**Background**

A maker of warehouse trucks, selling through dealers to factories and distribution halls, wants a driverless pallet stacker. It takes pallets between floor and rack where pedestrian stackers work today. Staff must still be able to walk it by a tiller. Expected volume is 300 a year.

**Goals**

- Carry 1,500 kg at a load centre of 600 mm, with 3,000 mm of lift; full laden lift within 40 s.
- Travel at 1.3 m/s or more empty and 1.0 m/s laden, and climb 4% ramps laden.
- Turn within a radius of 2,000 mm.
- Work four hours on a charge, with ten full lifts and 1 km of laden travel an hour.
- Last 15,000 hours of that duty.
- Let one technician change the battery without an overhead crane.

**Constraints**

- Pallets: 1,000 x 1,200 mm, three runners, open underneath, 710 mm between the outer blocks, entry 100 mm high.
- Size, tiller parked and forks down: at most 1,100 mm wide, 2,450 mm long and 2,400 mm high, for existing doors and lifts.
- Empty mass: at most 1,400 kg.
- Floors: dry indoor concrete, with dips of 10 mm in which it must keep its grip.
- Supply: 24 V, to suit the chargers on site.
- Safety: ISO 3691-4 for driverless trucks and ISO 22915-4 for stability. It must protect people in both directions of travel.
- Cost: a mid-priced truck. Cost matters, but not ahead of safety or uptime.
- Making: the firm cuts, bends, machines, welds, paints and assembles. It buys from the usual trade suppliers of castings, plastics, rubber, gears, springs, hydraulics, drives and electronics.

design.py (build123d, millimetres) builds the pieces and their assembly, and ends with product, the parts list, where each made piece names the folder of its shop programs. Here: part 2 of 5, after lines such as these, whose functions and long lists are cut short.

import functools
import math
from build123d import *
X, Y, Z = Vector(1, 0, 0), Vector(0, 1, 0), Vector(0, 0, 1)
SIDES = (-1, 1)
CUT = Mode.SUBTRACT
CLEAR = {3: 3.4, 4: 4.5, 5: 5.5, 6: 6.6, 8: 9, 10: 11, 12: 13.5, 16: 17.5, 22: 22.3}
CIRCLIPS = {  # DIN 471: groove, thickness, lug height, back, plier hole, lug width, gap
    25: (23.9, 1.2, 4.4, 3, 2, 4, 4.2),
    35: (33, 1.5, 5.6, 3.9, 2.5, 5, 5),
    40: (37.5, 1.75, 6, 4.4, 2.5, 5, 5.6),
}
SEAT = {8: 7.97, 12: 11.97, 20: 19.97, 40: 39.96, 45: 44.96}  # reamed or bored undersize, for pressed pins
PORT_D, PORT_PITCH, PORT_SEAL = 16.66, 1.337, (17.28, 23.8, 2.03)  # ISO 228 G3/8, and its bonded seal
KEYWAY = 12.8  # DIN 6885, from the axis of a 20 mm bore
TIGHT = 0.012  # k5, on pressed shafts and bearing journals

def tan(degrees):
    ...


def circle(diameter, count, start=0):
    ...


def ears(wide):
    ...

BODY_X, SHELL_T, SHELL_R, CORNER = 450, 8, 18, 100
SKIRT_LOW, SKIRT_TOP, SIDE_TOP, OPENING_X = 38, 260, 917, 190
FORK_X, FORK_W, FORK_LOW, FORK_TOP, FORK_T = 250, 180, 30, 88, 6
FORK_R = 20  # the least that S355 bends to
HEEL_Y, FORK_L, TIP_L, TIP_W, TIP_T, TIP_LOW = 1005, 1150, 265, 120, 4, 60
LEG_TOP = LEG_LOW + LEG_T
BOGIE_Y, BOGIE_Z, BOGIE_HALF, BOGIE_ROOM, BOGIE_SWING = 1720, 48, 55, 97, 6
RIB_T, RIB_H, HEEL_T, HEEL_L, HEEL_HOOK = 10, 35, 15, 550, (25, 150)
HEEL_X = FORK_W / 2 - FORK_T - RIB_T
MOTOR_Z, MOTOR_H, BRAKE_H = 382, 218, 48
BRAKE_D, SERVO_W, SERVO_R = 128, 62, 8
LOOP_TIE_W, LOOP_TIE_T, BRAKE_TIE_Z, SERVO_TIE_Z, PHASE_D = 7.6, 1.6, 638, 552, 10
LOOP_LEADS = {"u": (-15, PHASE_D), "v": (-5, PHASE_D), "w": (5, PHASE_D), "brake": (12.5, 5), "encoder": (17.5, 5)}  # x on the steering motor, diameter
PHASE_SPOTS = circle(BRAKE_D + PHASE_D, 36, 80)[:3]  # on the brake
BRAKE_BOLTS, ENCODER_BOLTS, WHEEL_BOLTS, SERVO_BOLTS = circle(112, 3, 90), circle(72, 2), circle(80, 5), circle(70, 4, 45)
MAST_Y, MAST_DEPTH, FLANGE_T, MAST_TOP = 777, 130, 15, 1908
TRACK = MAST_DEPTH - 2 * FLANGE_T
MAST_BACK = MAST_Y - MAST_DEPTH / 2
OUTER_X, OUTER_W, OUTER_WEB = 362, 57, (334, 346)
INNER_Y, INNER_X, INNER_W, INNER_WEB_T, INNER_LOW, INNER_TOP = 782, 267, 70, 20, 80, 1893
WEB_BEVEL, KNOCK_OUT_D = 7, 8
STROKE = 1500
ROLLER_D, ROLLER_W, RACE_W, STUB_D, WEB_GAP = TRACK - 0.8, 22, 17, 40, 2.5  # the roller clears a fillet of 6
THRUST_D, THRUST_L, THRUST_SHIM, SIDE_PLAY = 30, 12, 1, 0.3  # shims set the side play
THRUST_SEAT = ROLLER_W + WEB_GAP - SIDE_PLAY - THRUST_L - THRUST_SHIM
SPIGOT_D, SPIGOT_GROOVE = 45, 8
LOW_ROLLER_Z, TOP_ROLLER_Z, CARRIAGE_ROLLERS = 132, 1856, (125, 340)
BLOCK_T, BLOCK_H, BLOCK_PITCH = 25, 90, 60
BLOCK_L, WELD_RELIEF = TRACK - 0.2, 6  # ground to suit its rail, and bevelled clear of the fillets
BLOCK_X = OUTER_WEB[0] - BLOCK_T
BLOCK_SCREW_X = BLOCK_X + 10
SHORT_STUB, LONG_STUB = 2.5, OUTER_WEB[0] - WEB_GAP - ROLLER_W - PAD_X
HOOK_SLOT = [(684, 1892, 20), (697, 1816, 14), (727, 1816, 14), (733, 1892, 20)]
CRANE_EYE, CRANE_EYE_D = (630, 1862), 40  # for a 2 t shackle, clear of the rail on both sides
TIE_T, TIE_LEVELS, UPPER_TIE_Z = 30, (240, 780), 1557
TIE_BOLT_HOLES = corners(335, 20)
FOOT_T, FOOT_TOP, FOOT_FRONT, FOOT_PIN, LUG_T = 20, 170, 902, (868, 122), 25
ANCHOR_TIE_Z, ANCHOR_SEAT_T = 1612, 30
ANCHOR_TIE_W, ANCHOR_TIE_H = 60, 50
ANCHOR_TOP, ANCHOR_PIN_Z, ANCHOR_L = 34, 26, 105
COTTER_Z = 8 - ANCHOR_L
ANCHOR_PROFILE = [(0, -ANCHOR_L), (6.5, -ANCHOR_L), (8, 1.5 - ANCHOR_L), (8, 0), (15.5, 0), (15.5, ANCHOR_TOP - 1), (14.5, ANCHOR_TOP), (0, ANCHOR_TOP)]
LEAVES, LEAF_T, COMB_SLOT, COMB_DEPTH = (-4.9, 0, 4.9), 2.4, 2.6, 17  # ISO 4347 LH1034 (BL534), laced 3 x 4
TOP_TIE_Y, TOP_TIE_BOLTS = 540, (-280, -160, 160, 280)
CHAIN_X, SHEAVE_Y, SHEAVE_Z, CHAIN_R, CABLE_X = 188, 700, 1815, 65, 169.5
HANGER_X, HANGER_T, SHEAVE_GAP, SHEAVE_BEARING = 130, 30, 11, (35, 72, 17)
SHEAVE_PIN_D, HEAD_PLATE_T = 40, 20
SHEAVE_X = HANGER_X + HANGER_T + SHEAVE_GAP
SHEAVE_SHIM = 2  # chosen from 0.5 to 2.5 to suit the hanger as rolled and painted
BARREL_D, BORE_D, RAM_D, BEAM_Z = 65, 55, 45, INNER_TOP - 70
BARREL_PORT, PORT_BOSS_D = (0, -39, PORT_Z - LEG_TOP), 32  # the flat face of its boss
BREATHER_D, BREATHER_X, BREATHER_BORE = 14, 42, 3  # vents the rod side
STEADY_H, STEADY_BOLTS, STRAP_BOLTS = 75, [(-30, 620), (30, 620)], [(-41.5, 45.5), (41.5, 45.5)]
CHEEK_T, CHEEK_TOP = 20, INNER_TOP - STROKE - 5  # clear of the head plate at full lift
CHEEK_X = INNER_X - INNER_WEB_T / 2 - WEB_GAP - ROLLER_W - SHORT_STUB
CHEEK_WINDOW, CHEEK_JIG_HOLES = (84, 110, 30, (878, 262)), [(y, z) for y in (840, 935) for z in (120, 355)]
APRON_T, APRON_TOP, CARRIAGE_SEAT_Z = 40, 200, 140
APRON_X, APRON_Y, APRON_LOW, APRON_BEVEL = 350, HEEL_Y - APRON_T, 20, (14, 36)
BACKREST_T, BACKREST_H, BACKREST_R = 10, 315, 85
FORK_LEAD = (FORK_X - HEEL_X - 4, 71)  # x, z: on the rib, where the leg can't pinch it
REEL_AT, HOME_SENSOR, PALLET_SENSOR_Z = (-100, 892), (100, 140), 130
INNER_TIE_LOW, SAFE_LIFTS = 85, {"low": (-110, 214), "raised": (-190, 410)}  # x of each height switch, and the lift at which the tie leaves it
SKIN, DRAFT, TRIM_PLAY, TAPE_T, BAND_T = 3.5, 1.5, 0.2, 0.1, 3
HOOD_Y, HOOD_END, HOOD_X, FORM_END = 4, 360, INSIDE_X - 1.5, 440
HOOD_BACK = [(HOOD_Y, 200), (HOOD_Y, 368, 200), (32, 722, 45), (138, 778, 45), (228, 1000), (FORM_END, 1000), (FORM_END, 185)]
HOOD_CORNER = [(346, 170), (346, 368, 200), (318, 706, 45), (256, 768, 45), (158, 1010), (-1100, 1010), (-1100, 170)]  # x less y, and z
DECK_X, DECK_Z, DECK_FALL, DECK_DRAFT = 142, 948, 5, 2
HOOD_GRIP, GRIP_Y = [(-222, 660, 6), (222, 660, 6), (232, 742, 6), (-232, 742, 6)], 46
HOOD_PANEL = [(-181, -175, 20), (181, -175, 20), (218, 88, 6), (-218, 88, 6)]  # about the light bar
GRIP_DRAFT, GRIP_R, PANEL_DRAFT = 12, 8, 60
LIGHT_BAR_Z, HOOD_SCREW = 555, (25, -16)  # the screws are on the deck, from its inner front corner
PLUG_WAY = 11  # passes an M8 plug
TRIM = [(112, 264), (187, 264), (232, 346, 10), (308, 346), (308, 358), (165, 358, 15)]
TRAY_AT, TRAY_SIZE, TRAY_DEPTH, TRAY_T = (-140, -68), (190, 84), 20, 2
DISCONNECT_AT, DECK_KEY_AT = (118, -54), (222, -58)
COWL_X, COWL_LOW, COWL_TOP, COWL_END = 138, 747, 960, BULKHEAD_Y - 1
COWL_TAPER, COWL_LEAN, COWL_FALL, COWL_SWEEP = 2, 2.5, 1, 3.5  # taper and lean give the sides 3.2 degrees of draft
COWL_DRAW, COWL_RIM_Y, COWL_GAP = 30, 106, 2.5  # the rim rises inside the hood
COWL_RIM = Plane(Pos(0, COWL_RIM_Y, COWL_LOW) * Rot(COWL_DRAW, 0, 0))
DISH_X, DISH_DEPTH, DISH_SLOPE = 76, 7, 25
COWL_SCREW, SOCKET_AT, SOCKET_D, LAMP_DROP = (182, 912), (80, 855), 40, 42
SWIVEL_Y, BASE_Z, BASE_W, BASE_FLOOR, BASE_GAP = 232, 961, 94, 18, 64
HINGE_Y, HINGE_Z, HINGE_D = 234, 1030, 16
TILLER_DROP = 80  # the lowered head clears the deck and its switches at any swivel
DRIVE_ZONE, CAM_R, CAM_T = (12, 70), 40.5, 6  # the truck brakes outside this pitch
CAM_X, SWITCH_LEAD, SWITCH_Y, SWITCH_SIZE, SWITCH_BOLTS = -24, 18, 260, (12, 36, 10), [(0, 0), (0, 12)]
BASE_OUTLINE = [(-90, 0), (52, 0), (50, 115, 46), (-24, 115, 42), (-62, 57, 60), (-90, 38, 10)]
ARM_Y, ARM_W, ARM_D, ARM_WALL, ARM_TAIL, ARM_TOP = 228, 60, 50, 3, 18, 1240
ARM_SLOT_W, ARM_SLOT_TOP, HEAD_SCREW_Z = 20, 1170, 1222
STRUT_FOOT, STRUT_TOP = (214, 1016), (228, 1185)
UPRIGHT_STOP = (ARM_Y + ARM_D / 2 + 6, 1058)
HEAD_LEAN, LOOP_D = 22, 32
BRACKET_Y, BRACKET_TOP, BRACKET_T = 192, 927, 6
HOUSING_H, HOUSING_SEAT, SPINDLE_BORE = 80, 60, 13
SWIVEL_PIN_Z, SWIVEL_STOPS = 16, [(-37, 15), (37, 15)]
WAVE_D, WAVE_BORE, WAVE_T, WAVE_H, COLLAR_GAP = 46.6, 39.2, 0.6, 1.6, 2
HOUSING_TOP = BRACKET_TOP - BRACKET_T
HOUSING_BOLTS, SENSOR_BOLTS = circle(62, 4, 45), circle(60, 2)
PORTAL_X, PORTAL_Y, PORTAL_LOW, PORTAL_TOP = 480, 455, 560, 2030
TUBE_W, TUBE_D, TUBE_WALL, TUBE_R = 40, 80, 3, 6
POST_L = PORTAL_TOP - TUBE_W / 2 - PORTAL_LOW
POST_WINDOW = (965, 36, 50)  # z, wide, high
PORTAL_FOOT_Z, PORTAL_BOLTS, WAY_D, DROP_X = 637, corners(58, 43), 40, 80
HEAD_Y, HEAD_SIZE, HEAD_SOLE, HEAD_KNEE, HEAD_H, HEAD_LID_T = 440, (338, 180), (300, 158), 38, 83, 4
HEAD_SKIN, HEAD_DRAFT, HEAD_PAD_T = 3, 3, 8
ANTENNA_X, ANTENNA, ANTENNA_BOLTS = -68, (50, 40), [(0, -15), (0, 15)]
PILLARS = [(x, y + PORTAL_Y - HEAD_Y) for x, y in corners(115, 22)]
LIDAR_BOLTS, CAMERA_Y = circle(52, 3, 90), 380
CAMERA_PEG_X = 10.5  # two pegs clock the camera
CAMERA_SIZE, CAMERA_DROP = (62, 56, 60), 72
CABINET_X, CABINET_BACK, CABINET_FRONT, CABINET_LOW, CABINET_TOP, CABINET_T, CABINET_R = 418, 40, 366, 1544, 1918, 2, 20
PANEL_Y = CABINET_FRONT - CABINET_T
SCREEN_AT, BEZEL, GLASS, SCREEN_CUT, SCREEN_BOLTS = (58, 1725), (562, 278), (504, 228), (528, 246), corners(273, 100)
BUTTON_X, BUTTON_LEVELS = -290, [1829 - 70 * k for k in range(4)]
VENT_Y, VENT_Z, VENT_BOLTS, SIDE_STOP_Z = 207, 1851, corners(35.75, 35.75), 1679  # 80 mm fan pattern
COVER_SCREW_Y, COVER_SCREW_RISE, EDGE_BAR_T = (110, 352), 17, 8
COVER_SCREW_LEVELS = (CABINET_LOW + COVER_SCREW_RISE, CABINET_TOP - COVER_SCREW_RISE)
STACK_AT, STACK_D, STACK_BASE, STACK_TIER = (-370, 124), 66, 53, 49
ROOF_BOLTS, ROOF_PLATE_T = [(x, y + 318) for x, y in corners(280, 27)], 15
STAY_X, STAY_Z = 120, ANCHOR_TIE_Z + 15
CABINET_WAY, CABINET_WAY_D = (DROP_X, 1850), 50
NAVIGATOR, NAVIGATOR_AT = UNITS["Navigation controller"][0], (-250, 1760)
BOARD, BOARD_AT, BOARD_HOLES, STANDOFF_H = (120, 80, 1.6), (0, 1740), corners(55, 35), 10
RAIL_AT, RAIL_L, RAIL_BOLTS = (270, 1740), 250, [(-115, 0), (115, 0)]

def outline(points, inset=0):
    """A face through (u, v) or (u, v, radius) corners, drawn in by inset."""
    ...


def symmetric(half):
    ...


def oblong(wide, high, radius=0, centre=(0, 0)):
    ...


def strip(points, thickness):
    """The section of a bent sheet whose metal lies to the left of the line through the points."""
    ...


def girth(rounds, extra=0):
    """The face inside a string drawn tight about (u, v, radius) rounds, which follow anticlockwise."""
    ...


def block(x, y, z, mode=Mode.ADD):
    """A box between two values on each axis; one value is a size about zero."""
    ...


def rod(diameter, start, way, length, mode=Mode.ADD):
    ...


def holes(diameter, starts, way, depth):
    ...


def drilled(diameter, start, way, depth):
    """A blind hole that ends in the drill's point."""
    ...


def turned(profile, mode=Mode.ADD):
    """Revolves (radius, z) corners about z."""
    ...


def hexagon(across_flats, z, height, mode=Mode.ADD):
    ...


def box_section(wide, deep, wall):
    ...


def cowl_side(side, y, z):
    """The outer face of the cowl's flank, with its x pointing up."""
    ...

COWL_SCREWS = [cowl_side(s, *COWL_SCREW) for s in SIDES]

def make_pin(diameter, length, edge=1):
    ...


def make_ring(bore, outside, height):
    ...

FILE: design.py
def make_traction_rotor():
    with BuildPart() as rotor:
        turned([(0, -124), (10, -124), (10, 38), (40, 38), (40, 180), (10, 180), (10, MOTOR_H + 60), (0, MOTOR_H + 60)])
        extrude(Plane.YZ.offset(6.5) * oblong(6, 20, 2.9, (0, MOTOR_H + 11)), 6, mode=CUT)
    return rotor.part


def make_brake_body():
    with BuildPart() as brake:
        turned([(49, 0), (BRAKE_D / 2, 0), (BRAKE_D / 2, BRAKE_H, 2), (18, BRAKE_H), (18, 9.2), (49, 9.2)])
        holes(6.4, BRAKE_BOLTS, Z, BRAKE_H)
        holes(4, [(x, y, BRAKE_H) for x, y in ENCODER_BOLTS], -Z, 10)
    return brake.part


def make_brake_disc():
    with BuildPart() as disc:
        turned([(10.01, 0.1), (48, 0.1), (48, 9.1), (17, 9.1), (17, 22), (10.01, 22)])
        block((0, KEYWAY), 6, (0, 22), CUT)
    return disc.part


def make_motor_encoder():
    with BuildPart() as encoder:
        turned([(10.5, 0), (41, 0), (41, 3), (29, 3), (29, 26, 2), (0, 26), (0, 14), (10.5, 14)])
        holes(CLEAR[4], ENCODER_BOLTS, Z, 3)
    return encoder.part


def make_loop_tie(rounds, wide):
    """Wrapped round a unit of that width and the leads on it, and drawn tight; its tail is cut off."""
    x, stretch = wide / 2, 0.1
    with BuildPart() as tie:
        extrude(girth(rounds, LOOP_TIE_T - stretch) - girth(rounds, -stretch), LOOP_TIE_W / 2, both=True)
        block((x - 1, x + 2), (-0.5, 0), 12, CUT)  # between the strap's two ends
        block((x + 0.5, x + 7.6), (0, 11.8), 12)  # head
    return tie.part


def make_brake_tie():
    return make_loop_tie([(0, 0, BRAKE_D / 2)] + [(x, y, PHASE_D / 2) for x, y in PHASE_SPOTS], BRAKE_D)


def make_servo_tie():
    flat = SERVO_W / 2 - SERVO_R
    leads = [(x, -(SERVO_W + d) / 2, d / 2) for x, d in (LOOP_LEADS[name] for name in ("u", "w", "encoder"))]
    return make_loop_tie(leads + symmetric([(flat, -flat, SERVO_R), (flat, flat, SERVO_R)]), SERVO_W)


# ---------------------------------------------------------------- mast

def make_outer_flange():
    """Drawn about its middle plane, so that it turns over for the other side."""
    inner, step = OUTER_X - OUTER_W, OUTER_WEB[1]
    with BuildPart() as flange:
        extrude(outline([(inner, LEG_TOP), (step, LEG_TOP), (step, FOOT_TOP), (OUTER_X, FOOT_TOP), (OUTER_X, MAST_TOP), (inner, MAST_TOP)]), FLANGE_T / 2, both=True)
        holes(CLEAR[10], [(BLOCK_SCREW_X, TOP_ROLLER_Z + s * BLOCK_PITCH / 2, -FLANGE_T / 2) for s in SIDES], Z, FLANGE_T)
    return flange.part


def make_outer_web():
    with BuildPart() as web:
        block(OUTER_WEB[1] - OUTER_WEB[0], TRACK, (0, MAST_TOP - LEG_TOP))
    return web.part


def make_mast_tie():
    with BuildPart() as tie:
        block(2 * OUTER_X, (0, TIE_T), 80)
        holes(12, [(x, 0, z) for x, z in TIE_BOLT_HOLES], Y, TIE_T)
    return tie.part


def make_upper_tie():
    with BuildPart() as tie:
        block(2 * OUTER_X, (0, TIE_T), 40)
    return tie.part


def make_mast_foot():
    """About its pin."""
    y, z = FOOT_PIN
    with BuildPart() as foot:
        extrude(outline([(MAST_BACK - y, LEG_TOP - z), (FOOT_FRONT - y, LEG_TOP - z), (FOOT_FRONT - y, FOOT_TOP - z, 8), (MAST_BACK - y, FOOT_TOP - z)]), FOOT_T / 2, both=True)
        holes(25, [(0, 0, -FOOT_T / 2)], Z, FOOT_T)
        holes(10, [(0, 0)], Y, FOOT_TOP - z)
    return foot.part


def make_foot_pin():
    length = FOOT_T + LUG_T + 3
    with BuildPart() as pin:
        turned([(0, -length), (11, -length), (12.4, 1.4 - length), (12.4, 0), (22, 0), (22, 4), (21, 5), (0, 5)])
    return pin.part


def make_top_cheek():
    front = MAST_Y + MAST_DEPTH / 2
    with BuildPart() as cheek:
        extrude(outline([(front, 1608), (front, 1822), (798, 1822, 14), (798, MAST_TOP), (TOP_TIE_Y - 24, MAST_TOP), (512, 1760, 100), (482, 1608)]), 5, both=True)
        extrude(outline(HOOK_SLOT), 5, both=True, mode=CUT)
        holes(CRANE_EYE_D, [(*CRANE_EYE, -5)], Z, 10)
    return cheek.part


def make_anchor_tie():
    """Deep, so that the chains' pull doesn't bend the top cheeks at its welds."""
    with BuildPart() as tie:
        block(2 * OUTER_X, ANCHOR_TIE_W, (0, ANCHOR_TIE_H))
        holes(CLEAR[16], [(s * CHAIN_X, 0) for s in SIDES], Z, ANCHOR_TIE_H)
        holes(8, [(x, y - SHEAVE_Y + CHAIN_R, ANCHOR_TIE_H) for x, y in STEADY_BOLTS], -Z, 22)
    return tie.part


def make_top_tie():
    with BuildPart() as tie:
        block(2 * OUTER_X, 30, (-60, 0))
        holes(10, [(x, 0) for x in TOP_TIE_BOLTS], -Z, 25)
    return tie.part


def make_cabinet_stay():
    with BuildPart() as stay:
        block(20, (0, SHEAVE_Y - CHAIN_R - ANCHOR_TIE_W / 2 - CABINET_FRONT), 20)
        holes(8, [(0, 0)], Y, 22)
    return stay.part


def make_cylinder_steady():
    """About the cylinder's axis, standing on the anchor tie."""
    with BuildPart() as steady:
        extrude(Plane.YZ * strip([(60, STEADY_H), (-120, STEADY_H, 14), (-120, 6, 8), (-177, 6)], 6), 50, both=True)
        holes(BARREL_D + 0.6, [(0, 0, STEADY_H)], -Z, 6)
        block(BARREL_D + 0.6, (0, 60), (STEADY_H - 6, STEADY_H), CUT)
        holes(6, [(x, y, STEADY_H) for x, y in STRAP_BOLTS], -Z, 6)
        holes(CLEAR[8], [(x, y - INNER_Y) for x, y in STEADY_BOLTS], Z, 6)
    return steady.part


def make_steady_strap():
    """Shuts the steady's fork, so that the extended cylinder can't buckle out of it."""
    with BuildPart() as strap:
        extrude(oblong(100, 25, 0, (0, STRAP_BOLTS[0][1])), 6)
        holes(CLEAR[6], STRAP_BOLTS, Z, 6)
    return strap.part


def track_filler(thickness):
    """A block between a rail's flanges, its back on the web."""
    half = BLOCK_L / 2
    extrude(Plane.XZ * outline(symmetric([(half, 0), (half, WELD_RELIEF - thickness), (half - WELD_RELIEF, -thickness)])), BLOCK_H / 2, both=True)


def make_roller_block():
    """About the middle of the face that carries the stub; x runs along the truck."""
    with BuildPart() as seat:
        track_filler(BLOCK_T)
        holes(SEAT[SPIGOT_D], [(INNER_Y - MAST_Y, 0)], -Z, BLOCK_T)
        for s in SIDES:
            holes(10, [(s * BLOCK_L / 2, t * BLOCK_PITCH / 2, BLOCK_X - BLOCK_SCREW_X) for t in SIDES], X * -s, 25)
    return seat.part


def make_roller_pad():
    with BuildPart() as pad:
        track_filler(BLOCK_T)
        holes(SEAT[SPIGOT_D], [(MAST_Y - INNER_Y, 0)], -Z, BLOCK_T)
    return pad.part


def journal(diameter, start, width):
    """Corners of a bearing seat, its circlip groove and the shaft's end."""
    r, groove, clip = (diameter + TIGHT) / 2, CIRCLIPS[diameter][0] / 2, start + width + CIRCLIPS[diameter][1] + 0.1
    end = start + width + 4.5
    return [(r, start), (r, start + width), (groove, start + width), (groove, clip), (r, clip), (r, end - 0.8), (r - 0.8, end), (0, end)]


def make_stub(shoulder, plate):
    """Its spigot is pressed through the bored plate and bears the roller's load, with 55 MPa. The bevel at its end is the groove of a weld,
    which holds the collar down with 32 MPa. A thrust pad sits in its nose, and is knocked out through the bore."""
    r, bore, floor = (SPIGOT_D + TIGHT) / 2, KNOCK_OUT_D / 2, shoulder + THRUST_SEAT
    *seat, (_, end) = journal(STUB_D, shoulder, RACE_W)
    with BuildPart() as stub:
        turned([(bore, -plate), (r - SPIGOT_GROOVE, -plate), (r, SPIGOT_GROOVE - plate), (r, 0), (27, 0), (27, shoulder), *seat, (THRUST_D / 2, end), (THRUST_D / 2, floor), (bore, floor)])
    return stub.part


def make_thrust_pad():
    """Slides on the greased web; the rated load 100 off centre presses it with 11 MPa."""
    return make_pin(THRUST_D + 0.2, THRUST_L, 0.8)


def make_short_stub():
    return make_stub(SHORT_STUB, CHEEK_T)


def make_long_stub():
    """Its collar takes a second weld, a fillet of 5."""
    return make_stub(LONG_STUB, BLOCK_T)


def roller_track(gap):
    return [(28 + gap, 0), (28 + gap, 4), (32 + gap, RACE_W / 2), (28 + gap, RACE_W - 4), (28 + gap, RACE_W)]


def make_roller_race():
    with BuildPart() as race:
        turned(roller_track(-0.03) + [(STUB_D / 2, RACE_W), (STUB_D / 2, 0)])
    return race.part


def make_mast_roller():
    with BuildPart() as roller:
        turned(roller_track(0.03) + [(34, ROLLER_W), (ROLLER_D / 2, ROLLER_W, 6), (ROLLER_D / 2, 0, 1)])
    return roller.part


def make_circlip(shaft):
    groove, thickness, lug, back, hole, wide, gap = CIRCLIPS[shaft]
    inner, across = groove / 2, (gap + wide) / 2
    with BuildPart() as clip:
        with BuildSketch() as flat:
            with Locations((0, 0.2 * back)):
                Circle(inner + 0.8 * back)
            with Locations((-across, -0.6 * inner), (across, -0.6 * inner)):
                Rectangle(wide, inner + lug, align=(Align.CENTER, Align.MAX))
            Circle(inner + lug, mode=Mode.INTERSECT)
            Circle(inner, mode=CUT)
            Rectangle(gap, inner + 2 * lug, align=(Align.CENTER, Align.MAX), mode=CUT)
            fillet(flat.vertices(), 0.15 * back)
            down = math.sqrt((inner + lug - hole) ** 2 - across**2)
            with Locations((-across, -down), (across, -down)):
                Circle(hole / 2, mode=CUT)
        extrude(amount=thickness)
    return clip.part


def make_inner_flange():
    with BuildPart() as flange:
        block(INNER_W, FLANGE_T, (0, INNER_TOP - INNER_LOW))
    return flange.part


def make_inner_web():
    """Bevelled from both sides, so that it is welded through. The hole lets a drift reach the low roller's thrust pad."""
    with BuildPart() as web:
        block(INNER_WEB_T, TRACK, (0, INNER_TOP - INNER_LOW))
        chamfer(web.edges().filter_by(Axis.Z), WEB_BEVEL)
        holes(KNOCK_OUT_D, [(-INNER_WEB_T / 2, MAST_Y - INNER_Y, LOW_ROLLER_Z - INNER_LOW)], X, INNER_WEB_T)
    return web.part


def make_inner_tie():
    """Takes the low rollers' twist, 1.4 kN m; its waist clears the hose below and the cylinder's steady above."""
    end = INNER_X - INNER_W / 2
    with BuildPart() as tie:
        extrude(Plane.XZ * outline(symmetric([(60, 112, 20), (90, INNER_TIE_LOW, 20), (end, INNER_TIE_LOW), (end, 305), (150, 305, 20), (70, 226, 20)])), 20, dir=Y)
    return tie.part


def make_head_plate():
    """About the ram's axis. The sheaves hang behind the ram, and it carries their moment into the rails."""
    half = MAST_DEPTH / 2
    with BuildPart() as plate:
        extrude(outline(symmetric([(205, -125, 10), (INNER_X + 3, -half, 10), (INNER_X + 3, half)])), HEAD_PLATE_T)
    return plate.part


def make_sheave_hanger():
    """About the sheave's pin."""
    top, front = INNER_TOP - SHEAVE_Z, INNER_Y - SHEAVE_Y + 42
    with BuildPart() as hanger:
        extrude(outline([(-42, -45, 25), (40, -45, 25), (front, -8, 10), (front, top), (-42, top)]), HANGER_T / 2, both=True)
        holes(SEAT[SHEAVE_PIN_D], [(0, 0, -HANGER_T / 2)], Z, HANGER_T)
    return hanger.part


def make_head_beam():
    with BuildPart() as beam:
        block(2 * HANGER_X, 60, (0, INNER_TOP - BEAM_Z))
        drilled(30, (0, 0, 0), Z, 26)
        holes(8, [(0, 30, 14)], -Y, 30)
    return beam.part


def make_sheave():
    """From the inner face of its bearings: a groove for the fork cable, then the chain's track."""
    seat, rim, track = (SHEAVE_BEARING[1] - TIGHT) / 2, 70, CHAIN_R - 7.5
    cable, chain = CABLE_X - SHEAVE_X, CHAIN_X - SHEAVE_X
    with BuildPart() as sheave:
        turned([(seat - 4, -8), (rim, -8), (rim, cable - 3.5), (CHAIN_R - 3, cable - 3.5), (CHAIN_R - 3, cable + 3.5), (rim, cable + 3.5),
                (rim, chain - 12), (track, chain - 12), (track, chain + 12), (rim, chain + 12), (rim, 33), (rim - 1, 34), (seat + 1, 34), (seat, 33), (seat, 0), (seat - 4, 0)])
    return sheave.part


def make_sheave_pin():
    """Stepped, so that the journal passes the hanger's bore freely. The rated load bends it with 71 MPa at the hanger and 80 at the step."""
    r, start = (SHEAVE_PIN_D + TIGHT) / 2, HANGER_T + SHEAVE_GAP
    (neck, _), *seat = journal(SHEAVE_BEARING[0], start, 2 * SHEAVE_BEARING[2])
    with BuildPart() as pin:
        turned([(0, -6), (23, -6), (24, -5), (24, 0), (r, 0), (r, start - 5.5), (r - 0.5, start - 4), (neck, start - 4, 1.6), *seat])
    return pin.part


def make_sheave_spacer():
    return make_ring(SHEAVE_PIN_D + 0.2, 47, SHEAVE_GAP - SHEAVE_SHIM)


def make_chain_anchor():
    """M16 shank below z = 0, and above it a comb that holds the chain's pin in six shear planes."""
    with BuildPart() as anchor:
        turned(ANCHOR_PROFILE)
        with Locations(*[(x, 0, ANCHOR_TOP) for x in LEAVES]):
            Box(COMB_SLOT, 40, 2 * COMB_DEPTH, mode=CUT)
        holes(6, [(-16, 0, ANCHOR_PIN_Z)], X, 32)
        holes(4, [(-8, 0, COTTER_Z)], X, 16)
    return anchor.part


def make_chain_end():
    """The three leaves of a chain's end link, about its pin, and the joint after them."""
    with BuildPart() as link:
        for x in LEAVES:
            extrude(Plane.YZ.offset(x) * oblong(15, 31, 7.4, (0, 8)), LEAF_T / 2, both=True)
        rod(14.5, (-8.6, 0, 15.875), X, 17.2)
        holes(6.05, [(-7, 0, 0)], X, 14)
    return link.part


def make_chain_pin():
    with BuildPart() as pin:
        turned([(0, -17.5), (4.5, -17.5), (4.5, -15.5), (2.98, -15.5), (2.98, 15.7), (2.5, 15.7), (2.5, 16.45), (2.98, 16.45), (2.98, 18), (2.5, 18.5), (0, 18.5)])
    return pin.part


def make_e_clip():
    with BuildPart() as clip:
        add(make_ring(5, 11, 0.7))
        block((0, 6), 4.1, (0, 0.7), CUT)
    return clip.part


def make_hose_end():
    with BuildPart() as fitting:
        turned([(0, -12), (PORT_D / 2, -12), (PORT_D / 2, 0), (12.2, 0), (12.2, 4), (10, 4), (10, 48), (0, 48)])
        hexagon(22, 10, 8)
        holes(6.4, [(0, 0, -12)], Z, 60)
    return fitting.part


def make_cylinder_barrel():
    gland = 50 + 60 + STROKE
    with BuildPart() as barrel:
        turned([(0, -9), (19.9, -9), (19.9, 0), (BARREL_D / 2, 0), (BARREL_D / 2, 1690), (RAM_D / 2 + 0.05, 1690), (RAM_D / 2 + 0.05, gland),
                (BORE_D / 2, gland), (BORE_D / 2, 50), (0, 50)])
        holes(12, [(0, 0, -9)], Z, 23)
        rod(PORT_BOSS_D, BARREL_PORT, Y, 15)
        holes(PORT_D, [BARREL_PORT], Y, 24)
        holes(8, [(0, -19, 50)], -Z, 26)
        breather = (BREATHER_X, 0, gland - 2)
        rod(BREATHER_D, breather, -X, 12)
        holes(BREATHER_BORE, [breather], -X, 16)
    return barrel.part


def make_cylinder_ram():
    top = BEAM_Z - LEG_TOP
    with BuildPart() as ram:
        turned([(0, 50), (BORE_D / 2 - 0.05, 50), (BORE_D / 2 - 0.05, 110), (RAM_D / 2, 110), (RAM_D / 2, top), (14.9, top), (14.9, top + 23), (13.9, top + 24), (0, top + 24)])
    return ram.part


# ---------------------------------------------------------------- carriage and forks

def make_carriage_cheek():
    back, low = INNER_Y - 42, INNER_LOW + 4
    with BuildPart() as cheek:
        extrude(outline([(back, low, 15), (APRON_Y, low), (APRON_Y, CHEEK_TOP), (back, CHEEK_TOP, 15)]), CHEEK_T / 2, both=True)
        extrude(oblong(*CHEEK_WINDOW), CHEEK_T, both=True, mode=CUT)
        holes(CLEAR[10], [(y, z, -CHEEK_T / 2) for y, z in CHEEK_JIG_HOLES], Z, CHEEK_T)
        holes(SEAT[SPIGOT_D], [(INNER_Y, z, -CHEEK_T / 2) for z in CARRIAGE_ROLLERS], Z, CHEEK_T)
    return cheek.part


def make_apron():
    """The plate that the forks are welded to; it straddles the legs and the heel plates."""
    inside, outside, under = FORK_X - HEEL_X - 0.1, FORK_X + HEEL_X + 0.1, FORK_TOP - FORK_T
    notch = [(inside - deep, FORK_LEAD[1] + z) for deep, z in ((0, -4), (8, -4), (8, 4), (0, 4))]  # for the sensor's lead
    bevel = [(APRON_X - APRON_BEVEL[0], APRON_LOW), (APRON_X, APRON_LOW + APRON_BEVEL[1])]
    with BuildPart() as apron:
        extrude(outline(symmetric([(inside, APRON_LOW), *notch, (inside, under), (outside, under), (outside, APRON_LOW), *bevel, (APRON_X, APRON_TOP)])), APRON_T)
        holes(12, [(0, PALLET_SENSOR_Z)], Z, APRON_T)
    return apron.part


def make_carriage_bar():
    with BuildPart() as bar:
        block(2 * CHEEK_X, (0, APRON_T), (-80, 0))
    return bar.part


def make_carriage_shelf():
    with BuildPart() as shelf:
        block(2 * (CHEEK_X - CHEEK_T), (-90, 0), (-20, 0))
    return shelf.part


def make_anchor_seat():
    with BuildPart() as seat:
        block(2 * (CHEEK_X - CHEEK_T - CHAIN_X), 50, (0, ANCHOR_SEAT_T))
        holes(CLEAR[16], [(0, 0)], Z, ANCHOR_SEAT_T)
    return seat.part


def make_backrest():
    top, r = BACKREST_H + BACKREST_T / 2, BACKREST_R + BACKREST_T / 2
    with BuildPart() as hoop:
        extrude(Plane.XZ * strip([(APRON_X, 0), (APRON_X, top, r), (-APRON_X, top, r), (-APRON_X, 0)], BACKREST_T), APRON_T / 2, both=True)
    return hoop.part


def make_fork():
    """From the heel, top face at z = 0."""
    half, low = FORK_W / 2, FORK_LOW - FORK_TOP
    with BuildPart() as fork:
        extrude(Plane.XZ * strip([(half, low), (half, 0, FORK_R), (-half, 0, FORK_R), (-half, low)], FORK_T), TIP_L - FORK_L)
        for s in SIDES:  # a window over each load roller, joined by a waist
            extrude(oblong(96, 90, 10, (0, BOGIE_Y - HEEL_Y + s * (BOGIE_HALF + 3))), -FORK_T, mode=CUT)
        extrude(oblong(60, 40, 0, (0, BOGIE_Y - HEEL_Y)), -FORK_T, mode=CUT)
    return fork.part


def make_fork_tip():
    root, end, low = FORK_W / 2 - FORK_R, TIP_W / 2 - FORK_R, FORK_LOW - FORK_TOP
    edge = Vector(end - root, TIP_L)
    out = edge.normalized().cross(Z)
    with BuildPart() as tip:
        across = Plane((root, 0, 0), x_dir=out, z_dir=-edge)
        with BuildSketch(across):
            with Locations((0, -FORK_R)):
                Circle(FORK_R)
                Circle(FORK_R - TIP_T, mode=CUT)
                Rectangle(FORK_R, FORK_R, align=Align.MIN, mode=Mode.INTERSECT)
            with Locations((FORK_R, -FORK_R)):
                Rectangle(TIP_T, -low - FORK_R, align=Align.MAX)
        extrude(amount=-edge.length)
        ramp = [(45, low), (edge.length, low), (edge.length, TIP_LOW - FORK_TOP)]
        extrude(Plane((root, 0, 0), x_dir=edge, z_dir=out) * outline(ramp), FORK_R, mode=CUT)
        extrude(outline([(0, 0), (root, 0), (end, TIP_L), (0, TIP_L)]), -TIP_T)
        mirror(about=Plane.YZ)
        holes(8, [(0, 50)], -Z, TIP_T)
    return tip.part


def make_fork_nose():
    with BuildPart() as nose:
        block(TIP_W - 2 * FORK_R, FORK_TOP - TIP_T - TIP_LOW, (-6, 0))
        holes(12, [(0, 0)], -Z, 6)
    return nose.part


def make_fork_rib():
    with BuildPart() as rib:
        block(RIB_T, (0, FORK_L - TIP_L - 30), (0, RIB_H))
    return rib.part


def make_heel_plate():
    """Doubles a rib, runs on through the apron and hooks up behind it, so that the fork doesn't hang on one weld."""
    back, top, hook, end = APRON_Y - HEEL_HOOK[0], FORK_TOP - FORK_T - 1, HEEL_HOOK[1], HEEL_Y + HEEL_L
    with BuildPart() as heel:
        extrude(outline([(back, FORK_LOW, 8), (end, FORK_LOW), (end, FORK_LOW + 22), (HEEL_Y + 200, top), (APRON_Y, top), (APRON_Y, hook), (back, hook, 15)]), HEEL_T / 2, both=True)
    return heel.part


def make_barrel_sensor(length=42):
    with BuildPart() as sensor:
        rod(12, (0, 0, 0), -Z, length)
        hexagon(17, 0, 4)
    return sensor.part


# ---------------------------------------------------------------- hood and cowl

def deck(side):
    """The hood's top on one side."""
    return Plane((side * DECK_X, HOOD_END, DECK_Z), x_dir=(1, 0, -side * tan(DECK_FALL)), z_dir=(side * tan(DECK_FALL), -tan(DECK_DRAFT), 1))


def hood_face():
    """The sunk panel in the hood's leaning back, at the light bar."""
    (y0, z0, _), (y1, z1, _) = HOOD_BACK[1:3]
    lean = (y1 - y0) / (z1 - z0)
    return Plane((0, y0 + (LIGHT_BAR_Z - z0) * lean, LIGHT_BAR_Z), x_dir=X, z_dir=(0, -1, lean)).offset(-2)


def creases(part, keep):
    """Edges at which two faces meet at an angle."""
    faces = part.faces()
    found = []
    for edge in filter(lambda e: keep(e.center()), part.edges()):
        normals = [f.normal_at(edge @ 0.5) for f in faces if any(edge.is_same(e) for e in f.edges())]
        if len(normals) == 2 and normals[0].get_angle(normals[1]) > 8:
            found.append(edge)
    return found


@functools.cache
def hood_form(wall):
    """The hood as a solid, wall inside its outer face, running on past its trimmed edges."""
    def shown(point):
        return point.Y < FORM_END - 10 and point.Z > 210

    with BuildPart() as form:
        extrude(Plane.YZ * outline(HOOD_BACK, wall), BODY_X + 10, both=True)
        corner = outline([(p[0] / math.sqrt(2), *p[1:]) for p in HOOD_CORNER], wall)
        for s in SIDES:
            extrude(Plane((0, 0, 0), x_dir=(s, -1, 0), z_dir=(-1, -s, 0)) * corner, 2 * BODY_X, both=True, mode=Mode.INTERSECT)
            split(bisect_by=deck(s).offset(-wall), keep=Keep.BOTTOM)
            split(bisect_by=Plane((s * HOOD_X, HOOD_END, 0), z_dir=(s, -tan(DRAFT), 0)).offset(-wall), keep=Keep.BOTTOM)
        fillet(creases(form.part, lambda c: shown(c) and abs(c.X) > 1), 14 - wall)
        floor = Plane.XZ.offset(-GRIP_Y - wall) * outline(HOOD_GRIP, -wall * tan(45 - GRIP_DRAFT / 2))
        grip = extrude(floor, 30, taper=-GRIP_DRAFT, mode=Mode.PRIVATE).solid()
        add(grip.fillet(3 + wall, grip.faces().sort_by(Axis.Y)[-1].edges()), mode=CUT)
        fillet(creases(form.part, shown), GRIP_R - wall)
        panel = extrude(hood_face().offset(-wall) * outline(HOOD_PANEL, -wall * tan(45 - PANEL_DRAFT / 2)), 4, taper=-PANEL_DRAFT, mode=Mode.PRIVATE).solid()
        add(panel.fillet(3 + wall, panel.faces().sort_by(Axis((0, 0, 0), hood_face().z_dir))[0].edges()), mode=CUT)
        fillet(creases(form.part, shown), GRIP_R - wall)
    return form.part

TRAY_PLACE = deck(-1).location * Pos(*TRAY_AT)
TRAY_WINDOW = (TRAY_SIZE[0] + 2, TRAY_SIZE[1] + 2, 16, (round(TRAY_PLACE.position.X, 1), round(TRAY_PLACE.position.Y, 1)))
HOOD_SCREWS = [deck(s).location * Pos(s * HOOD_SCREW[0], HOOD_SCREW[1]) for s in SIDES]
DECK_SWITCHES = [deck(1).location * Pos(*p) for p in (DISCONNECT_AT, DECK_KEY_AT)]


def hood_notch():
    """What is trimmed away for the cowl, in the plane of its rim: at the step, at the foot and head of the slope, and past the deck's end."""
    corners = []
    for y, z in ((74, COWL_LOW - COWL_GAP), HOOD_BACK[3][:2], (205, DECK_Z - 8), (HOOD_END + 30, DECK_Z - SKIN)):
        corners.append(tuple(COWL_RIM.to_local_coords(cowl_side(1, y, z).origin + X * COWL_GAP))[:2])
    return [(*corners[0], 10), *corners[1:]]


def make_hood():
    with BuildPart() as hood:
        add(hood_form(0))
        add(hood_form(SKIN), mode=CUT)
        block(1000, (0, HOOD_END), (SKIRT_TOP + TRIM_PLAY, 1000), Mode.INTERSECT)
        extrude(COWL_RIM.offset(-10) * outline(symmetric(hood_notch())), 200, mode=CUT)
        extrude(Pos(0, 0, 900) * oblong(*TRAY_WINDOW), 80, mode=CUT)
        holes(22.5, [p.position for p in DECK_SWITCHES], -deck(1).z_dir, 2 * SKIN)
        holes(PLUG_WAY, [hood_face().origin], -hood_face().z_dir, 2 * SKIN)
        for place in HOOD_SCREWS:
            holes(8, [place.position], -Plane(place).z_dir, 2 * SKIN)
    return hood.part


def tray_form(wall):
    """The tray's outside (wall 0) or its hollow, under a slab that gives the rim."""
    wide, deep = TRAY_SIZE
    with BuildPart() as form:
        shrink = 2 * wall * tan(37.5)
        extrude(Pos(0, 0, wall) * oblong(wide - shrink, deep - shrink, 16 - shrink / 2), -TRAY_DEPTH, taper=15)
        fillet(form.faces().sort_by(Axis.Z)[0].edges(), 6 - wall)
        block(wide + 60, deep + 60, (wall, 20))
    return form.part


def make_deck_tray():
    with BuildPart() as tray:
        add(tray_form(0))
        add(tray_form(TRAY_T), mode=CUT)
        block(TRAY_SIZE[0] + 16, TRAY_SIZE[1] + 16, 100, Mode.INTERSECT)
    return tray.part


def make_hood_trim():
    with BuildPart() as trim:
        extrude(outline(TRIM), 1, both=True)
    return trim.part


def make_light_bar(length):
    with BuildPart() as bar:
        extrude(oblong(length, 14, 2), 5)
    return bar.part


@functools.cache
def cowl_form(wall):
    """The nose sweeps back from a crease on the centre line, and the top is dished round the tiller."""
    end = FORM_END + 60
    top = COWL_TOP + (end - FORM_END) * tan(COWL_FALL)
    side = [(79, 680), (3, 884, 115), (20, top - (end - 20) * tan(COWL_FALL), 38), (end, top), (end, 680)]
    dish = symmetric([(DISH_X, -DISH_DEPTH, 20), (DISH_X + 70, 70 * tan(DISH_SLOPE) - DISH_DEPTH)])
    with BuildPart() as form:
        for s in SIDES:
            extrude(Plane.YZ * outline(side, wall), COWL_X + 30, dir=Vector(s, tan(COWL_SWEEP), tan(COWL_SWEEP) * tan(COWL_FALL)).normalized())
        split(bisect_by=Plane.XZ.offset(2 - end))
        for s in SIDES:
            split(bisect_by=cowl_side(s, COWL_END, COWL_TOP).offset(-wall), keep=Keep.BOTTOM)
        fillet(creases(form.part, lambda c: c.Y < end - 10 and c.Z > 725), 14 - wall)
        extrude(Plane((0, end, top), x_dir=X, z_dir=(0, -1, -tan(COWL_FALL))) * outline(dish, -wall), end, mode=CUT)
        fillet(creases(form.part, lambda c: c.Y < end - 10 and c.Z > 900), 12 - wall)
    return form.part


def socket_place():
    return cowl_side(-1, *SOCKET_AT).location


def make_cowl():
    with BuildPart() as cowl:
        add(cowl_form(0))
        add(cowl_form(SKIN), mode=CUT)
        block(400, (0, COWL_END), (COWL_LOW, 1000), Mode.INTERSECT)
        split(bisect_by=COWL_RIM)
        holes(50, [(0, SWIVEL_Y, COWL_TOP - DISH_DEPTH)], -Z, 10)
        for side in COWL_SCREWS:
            holes(CLEAR[5], [side.origin], -side.z_dir, 2 * SKIN)
        holes(SOCKET_D, [socket_place().position], -Plane(socket_place()).z_dir, 2 * SKIN)
        holes(8, [(socket_place() * Pos(-LAMP_DROP, 0)).position], -Plane(socket_place()).z_dir, 2 * SKIN)
    return cowl.part


# ---------------------------------------------------------------- tiller

def make_tiller_housing():
    with BuildPart() as housing:
        turned([(20, -HOUSING_H), (37, -HOUSING_H), (38, 1 - HOUSING_H), (38, -1), (37, 0), (24, 0), (23.5, -0.5), (23.5, -HOUSING_SEAT), (20, -HOUSING_SEAT)])
        holes(6, HOUSING_BOLTS, -Z, 16)
        holes(4, [(x, y, -HOUSING_H) for x, y in SENSOR_BOLTS], Z, 12)
    return housing.part


def make_bearing_spacer():
    return make_ring(40, 46.8, HOUSING_SEAT - 24)


def make_tiller_spindle():
    """From its shoulder on the upper bearing, z pointing down; the tiller's leads and their plugs pass through it."""
    top = HOUSING_TOP - BASE_Z
    groove, clip = CIRCLIPS[25][0] / 2, HOUSING_SEAT + CIRCLIPS[25][1] + 0.1
    r, bore, end = (25 + TIGHT) / 2, SPINDLE_BORE / 2, HOUSING_H + 14
    collar, pilot = -BRACKET_T - COLLAR_GAP, WAVE_BORE / 2 - 0.2
    with BuildPart() as spindle:
        turned([(bore, top - 4), (8.4, top - 4), (8.9, top - 3.5), (8.9, top), (24, top), (24, collar), (pilot, collar), (pilot, -BRACKET_T - 0.5), (pilot - 0.5, -BRACKET_T),
                (15.5, -BRACKET_T), (15.5, 0), (r, 0), (r, HOUSING_SEAT), (groove, HOUSING_SEAT),
                (groove, clip), (r, clip), (r, clip + 4), (9.97, clip + 6.5), (9.97, end - 1), (9, end), (bore, end)])
        holes(8, [(s * 16, 0, top) for s in SIDES], Z, 20)
        holes(SEAT[12], [(0, 24, -SWIVEL_PIN_Z)], -Y, 12.5)
    return spindle.part


def make_swivel_washer():
    """Three waves, with the lower crests on z = 0."""
    rise = (WAVE_H - WAVE_T) / 2
    rims = [Edge.make_spline([(x, y, rise + rise * math.cos(3 * math.atan2(y, x))) for x, y in circle(d, 36)], periodic=True) for d in (WAVE_BORE, WAVE_D)]
    with BuildPart() as washer:
        extrude(Face.make_surface_from_curves(*rims), WAVE_T, dir=Z)
    return washer.part


def make_swivel_stop():
    with BuildPart() as stop:
        block(18, 18, (0, 15))
    return stop.part


def make_tiller_sensor():
    with BuildPart() as sensor:
        turned([(15.5, 0), (36, 0), (36, 3), (25, 3), (25, 16), (15.5, 16)])
        holes(CLEAR[4], SENSOR_BOLTS, Z, 3)
    return sensor.part


def lip(y):
    """A point of the base's lip, on which the lowered arm lies."""
    drop = (HINGE_Y - ARM_Y + ARM_D / 2) / math.sin(math.radians(TILLER_DROP))
    return y, HINGE_Z - BASE_Z - drop + (HINGE_Y - SWIVEL_Y - y) / tan(TILLER_DROP)


def tiller_base_casting():
    """About the swivel axis, underside at z = 0."""
    steps = [(-100, 34), (-82, 34, 2), (-80, 42, 2), (-72, 42, 2)]
    with BuildPart() as base:
        extrude(Plane.YZ * outline(BASE_OUTLINE), BASE_W / 2, both=True)
        fillet([e for e in base.edges() if abs(e.center().X) > BASE_W / 2 - 1 and e.center().Z > 1], 4)
        gap = outline([*steps, (*lip(-70), 2), (*lip(-56), 4), (-46, BASE_FLOOR, 10), (70, BASE_FLOOR), (70, 130), (-100, 130)])
        room = extrude(Plane.YZ * gap, BASE_GAP / 2, both=True, mode=Mode.PRIVATE).solid()
        add(room.fillet(1.5, [e for e in room.edges() if abs(e.center().X) > 1 and e.center().Z < lip(-100)[1]]), mode=CUT)
    return base.part


def make_tiller_base():
    with BuildPart() as base:
        add(tiller_base_casting())
        holes(HINGE_D, [(-BASE_W / 2, HINGE_Y - SWIVEL_Y, HINGE_Z - BASE_Z)], X, BASE_W)
        holes(SEAT[12], [(-BASE_W / 2, UPRIGHT_STOP[0] - SWIVEL_Y, UPRIGHT_STOP[1] - BASE_Z)], X, BASE_W)
        holes(CLEAR[8], [(s * 16, 0) for s in SIDES], Z, BASE_FLOOR)
        drilled(18, (0, 0, 0), Z, 5)
        holes(SPINDLE_BORE, [(0, 0)], Z, BASE_FLOOR)
        holes(4, [(CAM_X, SWITCH_Y - SWIVEL_Y + y) for _, y in SWITCH_BOLTS], Z, BASE_FLOOR)
        holes(10, [(0, STRUT_FOOT[0] - SWIVEL_Y)], Z, BASE_FLOOR)
    return base.part


def make_hinge_pin():
    with BuildPart() as pin:
        add(make_pin(HINGE_D - 0.05, BASE_W, 0.5))
        for s in SIDES:
            holes(6, [(0, 0, s * BASE_W / 2)], Z * -s, 16)
    return pin.part


def make_hinge_cap():
    return make_ring(CLEAR[6], 84, 1.5)


def make_hinge_bush():
    with BuildPart() as bush:
        turned([(HINGE_D / 2, -4.5), (9, -4.5), (9, 0), (12, 0), (12, 1.5), (HINGE_D / 2, 1.5)])
    return bush.part


def make_tiller_arm():
    """About the tube's middle, at the height of the hinge."""
    with BuildPart() as arm:
        extrude(Pos(0, 0, -ARM_TAIL) * box_section(ARM_W, ARM_D, ARM_WALL), ARM_TOP - HINGE_Z + ARM_TAIL)
        with BuildSketch(Plane.XZ):
            SlotOverall(2 * (ARM_SLOT_TOP - HINGE_Z), ARM_SLOT_W, rotation=90)
        extrude(amount=ARM_D, mode=CUT)
        holes(18, [(-ARM_W / 2, HINGE_Y - ARM_Y, 0)], X, ARM_W)
        holes(SEAT[8], [(-ARM_W / 2, STRUT_TOP[0] - ARM_Y, STRUT_TOP[1] - HINGE_Z)], X, ARM_W)
        holes(CLEAR[6], [(-ARM_W / 2, 0, HEAD_SCREW_Z - HINGE_Z)], X, ARM_W)
        holes(9, [(0, -ARM_D / 2, ARM_SLOT_TOP + 18 - HINGE_Z)], Y, ARM_WALL)
    return arm.part


def make_tiller_cam():
    """About the hinge. Its lobe stands over the switch only within the drive zone."""
    first, last = (Vector(0, -2 * CAM_R).rotate(Axis.Z, SWITCH_LEAD - pitch) for pitch in DRIVE_ZONE)
    with BuildPart() as cam:
        extrude(outline([(-20, -11), (2, -11), (first.X, first.Y), (last.X, last.Y), (-24, -ARM_TAIL - 1), (-20, -ARM_TAIL - 1)]), CAM_T / 2, both=True)
        Cylinder(CAM_R, CAM_T, mode=Mode.INTERSECT)
    return cam.part


def make_tiller_switch():
    wide, long, high = SWITCH_SIZE
    with BuildPart() as switch:
        extrude(oblong(wide, long, 1), high)
        holes(CLEAR[4], SWITCH_BOLTS, Z, high)
    return switch.part


STRUT_L = math.dist(STRUT_FOOT, STRUT_TOP)
STRUT_WAY = Vector(0, STRUT_TOP[0] - STRUT_FOOT[0], STRUT_TOP[1] - STRUT_FOOT[1]).normalized()


def make_strut_clevis():
    """About its pin."""
    seat = BASE_Z + BASE_FLOOR - STRUT_FOOT[1]
    with BuildPart() as clevis:
        extrude(Plane.YZ * outline(symmetric([(7, seat), (7, 7, 6)])), 8, both=True)
        block(8.3, 20, (-10, 10), CUT)
        rod(6, (-8, 0, 0), X, 16)
        rod(10, (0, 0, seat), -Z, 14)
    return clevis.part


def make_strut_rod():
    with BuildPart() as strut:
        rod(14, (-4, 0, 0), X, 8)
        rod(7.9, (0, 0, 0), Z, 85)
        rod(14.9, (0, 0, 85), Z, 8)
        holes(6.1, [(-4, 0, 0)], X, 8)
    return strut.part


def make_strut_tube():
    wide = 2 * abs(CAM_X) - CAM_T - 2  # its eye passes the cam
    with BuildPart() as tube:
        turned([(4, 60), (9, 60), (9, STRUT_L - 18), (4, STRUT_L - 14), (4, STRUT_L), (0, STRUT_L), (0, 133), (7.5, 133), (7.5, 83), (4, 83)])
        rod(14, (-wide / 2, 0, STRUT_L), X, wide)
        holes(8.1, [(-wide / 2, 0, STRUT_L)], X, wide)
    return tube.part


HEAD_PLANE = Plane((0, -4, 0), x_dir=X, z_dir=(0, -1, -tan(HEAD_LEAN)))  # the loops lie in it; its z points to the rear
THUMB_AXIS = HEAD_PLANE.from_local_coords((0, 226))


@functools.cache
def make_tiller_head():
    """About the top of the arm."""
    pod = [(26, 0), (-32, 0), (-136, 142, 8), (-104, 178, 14), (-120, 222, 8), (-104, 236), (-70, 262, 30), (-28, 240, 20), (-8, 130, 60), (26, 30, 20)]
    wing = symmetric([(52, 36, 20), (168, 72, 20), (172, 100, 8), (40, 172, 10)])
    loop = [(100, 226), (172, 204), (190, 150), (172, 92), (125, 66)]
    with BuildPart() as head:
        extrude(Plane.YZ * outline(pod), 42, both=True)
        fillet([e for e in head.edges() if abs(e.center().X) > 41 and e.center().Z > 1], 6)
        wings = extrude(HEAD_PLANE * outline(wing), 24, both=True, mode=Mode.PRIVATE).solid()
        add(wings.fillet(7, [e for f in wings.faces().sort_by(SortBy.AREA)[-2:] for e in f.edges()]))
        for s in SIDES:
            points = [HEAD_PLANE.from_local_coords((s * u, v)) for u, v in loop]
            path = Wire([Edge.make_line(THUMB_AXIS + X * s * 30, points[0]), Edge.make_spline(points, [X * s, (points[-1] - points[-2]).normalized()])])
            add(Solid.sweep(Face(Wire.make_circle(LOOP_D / 2, Plane(path @ 0, z_dir=path % 0))), path))
        extrude(oblong(ARM_W - 2 * ARM_WALL - 0.4, ARM_D - 2 * ARM_WALL - 0.4, 4), -34)
        holes(6, [(-ARM_W / 2, 0, HEAD_SCREW_Z - ARM_TOP)], X, ARM_W)
        holes(10, [HEAD_PLANE.from_local_coords((s * 138, 88, 25)) for s in SIDES], -HEAD_PLANE.z_dir, 6)  # wells of the shell screws
        holes(9, [(s * 22, -122, 218) for s in SIDES], Y, 10)
        for s in SIDES:
            holes(14, [(s * 42, -100, 204), (s * 42, -24, 14)], X * -s, 3)
    return head.part


def make_belly_button():
    with BuildPart() as button:
        extrude(Plane.YZ * outline([(-110, 232), (-100, 272, 30), (-52, 290, 30), (-20, 262, 16), (-26, 226)]), 36, both=True)
        fillet([e for e in button.edges() if abs(e.center().X) > 35 and e.center().Z > 235], 4)
        add(make_tiller_head(), mode=CUT)
    return button.part


def make_thumb_wing():
    with BuildPart() as wing:
        extrude(outline([(-46, 12, 3), (-20, -24, 18), (22, -24, 18), (34, 16, 15), (76, 32, 3), (73, 41, 3), (0, 24, 30), (-44, 22, 3)]), 16, both=True)
        holes(LOOP_D + 0.1, [(0, 0, -16)], Z, 32)
    return wing.part


# ---------------------------------------------------------------- portal and sensor head

def make_portal_post():
    """Its inner side faces -x."""
    z, wide, high = POST_WINDOW
    with BuildPart() as post:
        extrude(box_section(TUBE_W, TUBE_D, TUBE_WALL), POST_L + TUBE_W)
        split(bisect_by=Plane((0, 0, POST_L), z_dir=(-1, 0, 1)), keep=Keep.BOTTOM)
        holes(WAY_D, [(-TUBE_W / 2, 0, PORTAL_FOOT_Z - PORTAL_LOW)], X, TUBE_WALL)
        extrude(Plane.YZ * oblong(wide, high, 5, (0, z - PORTAL_LOW)), -TUBE_W, mode=CUT)
    return post.part


def make_portal_beam():
    with BuildPart() as beam:
        extrude(Plane.YZ * box_section(TUBE_D, TUBE_W, TUBE_WALL), PORTAL_X + TUBE_W, both=True)
        for s in SIDES:
            split(bisect_by=Plane((s * PORTAL_X, 0, 0), z_dir=(s, 0, -1)), keep=Keep.BOTTOM)
        holes(WAY_D, [(DROP_X, 0, TUBE_W / 2)], -Z, TUBE_W)
    return beam.part


def make_head_pad():
    with BuildPart() as pad:
        block(270, 65, (0, HEAD_PAD_T))
        holes(WAY_D, [(DROP_X, 0)], Z, HEAD_PAD_T)
        holes(6, [(x, y + HEAD_Y - PORTAL_Y) for x, y in PILLARS], Z, HEAD_PAD_T)
    return pad.part


def make_portal_foot():
    thickness = PORTAL_X - TUBE_W / 2 - BODY_X
    with BuildPart() as foot:
        extrude(oblong(152, 138, 6), thickness)
        holes(CLEAR[8], PORTAL_BOLTS, Z, thickness)
        holes(WAY_D + 10, [(0, 0)], Z, thickness)
    return foot.part


def make_post_cap():
    with BuildPart() as cap:
        extrude(oblong(TUBE_W, TUBE_D, TUBE_R), -TUBE_WALL)
    return cap.part


def head_form(wall):
    """The sensor head as a solid, running on above its trimmed rim."""
    flare = [(top - sole) / 2 / HEAD_KNEE for top, sole in zip(HEAD_SIZE, HEAD_SOLE)]
    rows = [(wall, [sole + 2 * wall * (f - math.hypot(1, f)) for sole, f in zip(HEAD_SOLE, flare)])]
    for z in (HEAD_KNEE + wall / 6, HEAD_H + 15):
        rows.append((z, [size - 2 * wall + 2 * (z - HEAD_H) * tan(HEAD_DRAFT) for size in HEAD_SIZE]))
    with BuildPart() as form:
        loft([Pos(0, 0, z) * oblong(*size, 12 - wall) for z, size in rows], ruled=True)
        fillet(form.faces().sort_by(Axis.Z)[0].edges(), 6 - wall)
    return form.part


def make_head_shell():
    with BuildPart() as shell:
        add(head_form(0))
        add(head_form(HEAD_SKIN), mode=CUT)
        split(bisect_by=Plane.XY.offset(HEAD_H - TRIM_PLAY), keep=Keep.BOTTOM)
        holes(CLEAR[6], PILLARS, Z, HEAD_SKIN)
        holes(WAY_D, [(DROP_X, PORTAL_Y - HEAD_Y)], Z, HEAD_SKIN)
        holes(CLEAR[8], [(0, CAMERA_Y - HEAD_Y)], Z, HEAD_SKIN)
        holes(4, [(s * CAMERA_PEG_X, CAMERA_Y - HEAD_Y) for s in SIDES], Z, HEAD_SKIN)
        holes(8, [HEAD_BAR.origin], -HEAD_BAR.z_dir, 2 * HEAD_SKIN)
    return shell.part


HEAD_BAR = Plane((0, -HEAD_SIZE[1] / 2 + 21 * tan(HEAD_DRAFT), HEAD_H - 21), x_dir=X, z_dir=(0, -1, -tan(HEAD_DRAFT)))


def make_head_lid():
    with BuildPart() as lid:
        extrude(oblong(*HEAD_SIZE, 12), HEAD_LID_T)
        holes(CLEAR[6], PILLARS, Z, HEAD_LID_T)
        holes(CLEAR[4], LIDAR_BOLTS + [(ANTENNA_X + x, y) for x, y in ANTENNA_BOLTS], Z, HEAD_LID_T)
        holes(20, [(0, 0)], Z, HEAD_LID_T)
    return lid.part


def make_standoff(thread, across_flats, height, stud):
    with BuildPart() as standoff:
        hexagon(across_flats, 0, height)
        rod(thread, (0, 0, 0), -Z, stud)
        holes(thread, [(0, 0, height)], -Z, 2 * thread)
    return standoff.part


def make_lidar():
    with BuildPart() as lidar:
        turned([(0, 0), (37, 0), (37, 5), (35, 6), (43, 36), (44, 37), (44, 43, 2), (0, 43)])
        holes(4, LIDAR_BOLTS, Z, 9)
    return lidar.part


def make_antenna():
    """It hangs under the head's lid, its ground plane, and radiates through the ABS shell."""
    r, high = ANTENNA[0] / 2, ANTENNA[1]
    with BuildPart() as antenna:
        turned([(0, 0), (r, 0), (r, 12), (r - 4, high, 10), (0, high)])
        holes(4, ANTENNA_BOLTS, Z, 9)
    return antenna.part


def make_camera():
    """It hangs by its knuckle from z = 0 and looks back, level, over the cabinet."""
    wide, high, long = CAMERA_SIZE
    with BuildPart() as camera:
        extrude(Plane.XZ.offset(-4) * oblong(wide, high, 20, (0, -CAMERA_DROP)), long)
        fillet([e for f in camera.faces().filter_by(Axis.Y) for e in f.edges()], 4)
        holes(36, [(0, 4 - long, -CAMERA_DROP)], Y, 1.5)  # window
        block(22, (-18, 0), (-53, -28))
        rod(30, (-17, -4, -27), X, 34)
        rod(26, (0, 0, 0), -Z, 20)
        rod(8, (0, 0, 0), Z, 14)
        for s in SIDES:
            rod(3.9, (s * CAMERA_PEG_X, 0, 0), Z, 2.5)
            rod(12, (s * 17, -4, -27), X * s, 3)  # the knuckle's bolt
    return camera.part


# ---------------------------------------------------------------- cabinet and electrics

def make_cabinet_tray():
    half = CABINET_X - CABINET_T
    with BuildPart() as tray:
        section = strip([(CABINET_BACK, CABINET_LOW), (CABINET_FRONT, CABINET_LOW, 4.5), (CABINET_FRONT, CABINET_TOP, 4.5), (CABINET_BACK, CABINET_TOP)], CABINET_T)
        extrude(Plane.YZ * section, half, both=True)
        extrude(outline(symmetric([(half, CABINET_BACK + CABINET_T + 0.3, CABINET_R), (half, CABINET_FRONT + 1)])), CABINET_TOP + 1, mode=Mode.INTERSECT)
        holes(CLEAR[8], [(x, y, CABINET_TOP) for x, y in ROOF_BOLTS], -Z, CABINET_T)
        holes(CLEAR[22], [(*STACK_AT, CABINET_TOP)], -Z, CABINET_T)
        patterns = ((CLEAR[5], NAVIGATOR_AT, ears(NAVIGATOR[0])), (CLEAR[3], BOARD_AT, BOARD_HOLES), (CLEAR[5], RAIL_AT, RAIL_BOLTS),
                    (CLEAR[8], (0, STAY_Z), [(-STAY_X, 0), (STAY_X, 0)]), (CABINET_WAY_D, CABINET_WAY, [(0, 0)]))
        for diameter, (x, z), points in patterns:
            holes(diameter, [(x + u, PANEL_Y, z + v) for u, v in points], Y, CABINET_T)
        for row in range(8):  # the fan's inlet
            extrude(Plane.XZ.offset(-CABINET_FRONT) * oblong(120, 5, 2, (-300, CABINET_LOW + 40 + 11 * row)), CABINET_T, mode=CUT)
    return tray.part


def make_cabinet_cover():
    with BuildPart() as cover:
        section = strip([(-CABINET_X, CABINET_FRONT), (-CABINET_X, CABINET_BACK, CABINET_R), (CABINET_X, CABINET_BACK, CABINET_R), (CABINET_X, CABINET_FRONT)], CABINET_T)
        extrude(Pos(0, 0, CABINET_LOW) * section, CABINET_TOP - CABINET_LOW)
        extrude(Plane.XZ.offset(-CABINET_BACK) * oblong(*SCREEN_CUT, 3, SCREEN_AT), -CABINET_T, mode=CUT)
        holes(CLEAR[4], [(SCREEN_AT[0] + u, CABINET_BACK, SCREEN_AT[1] + v) for u, v in SCREEN_BOLTS], Y, CABINET_T)
        holes(CLEAR[22], [(BUTTON_X, CABINET_BACK, z) for z in BUTTON_LEVELS], Y, CABINET_T)  # IEC 60947-5-1
        holes(CLEAR[22], [(-CABINET_X, VENT_Y, SIDE_STOP_Z)], X, CABINET_T)
        holes(CLEAR[5], [(-CABINET_X, y, z) for y in COVER_SCREW_Y for z in COVER_SCREW_LEVELS], X, 2 * CABINET_X)
        holes(CLEAR[4], [(-CABINET_X, VENT_Y + u, VENT_Z + v) for u, v in VENT_BOLTS], X, 2 * CABINET_X)
        for row in range(8):
            slot = oblong(56 if row in (0, 7) else 76, 5, 2, (VENT_Y, VENT_Z + 11 * (row - 3.5)))
            extrude(Plane.YZ * slot, CABINET_X, both=True, mode=CUT)
    return cover.part


def make_edge_bar():
    """Stiffens an edge of the tray, and takes two screws of the cover."""
    with BuildPart() as bar:
        block(EDGE_BAR_T, (CABINET_BACK + 30, CABINET_FRONT - 5), (0, 22))
        holes(5, [(-EDGE_BAR_T / 2, y, COVER_SCREW_RISE - CABINET_T) for y in COVER_SCREW_Y], X, EDGE_BAR_T)
    return bar.part


def make_roof_plate():
    with BuildPart() as plate:
        extrude(outline(symmetric([(332, 276, 3), (332, 360, 3), (300, 360, 8), (300, TOP_TIE_Y + 22, 8)])), ROOF_PLATE_T)
        holes(8, ROOF_BOLTS, Z, ROOF_PLATE_T)
        holes(CLEAR[10], [(x, TOP_TIE_Y) for x in TOP_TIE_BOLTS], Z, ROOF_PLATE_T)
        extrude(oblong(490, 154, 20, (0, 441)), ROOF_PLATE_T, mode=CUT)
    return plate.part


def make_screen():
    with BuildPart() as screen:
        extrude(oblong(*BEZEL, 10), 18)
        chamfer(screen.faces().sort_by(Axis.Z)[-1].edges(), 4)
        extrude(Pos(0, 0, 15) * oblong(*GLASS), 3, mode=CUT)
        extrude(oblong(SCREEN_CUT[0] - 2, SCREEN_CUT[1] - 2, 4), -42)
        holes(4, SCREEN_BOLTS, Z, 11)
    return screen.part


def make_screen_glass():
    with BuildPart() as glass:
        extrude(oblong(*(size - 3 for size in GLASS)), 2)
    return glass.part
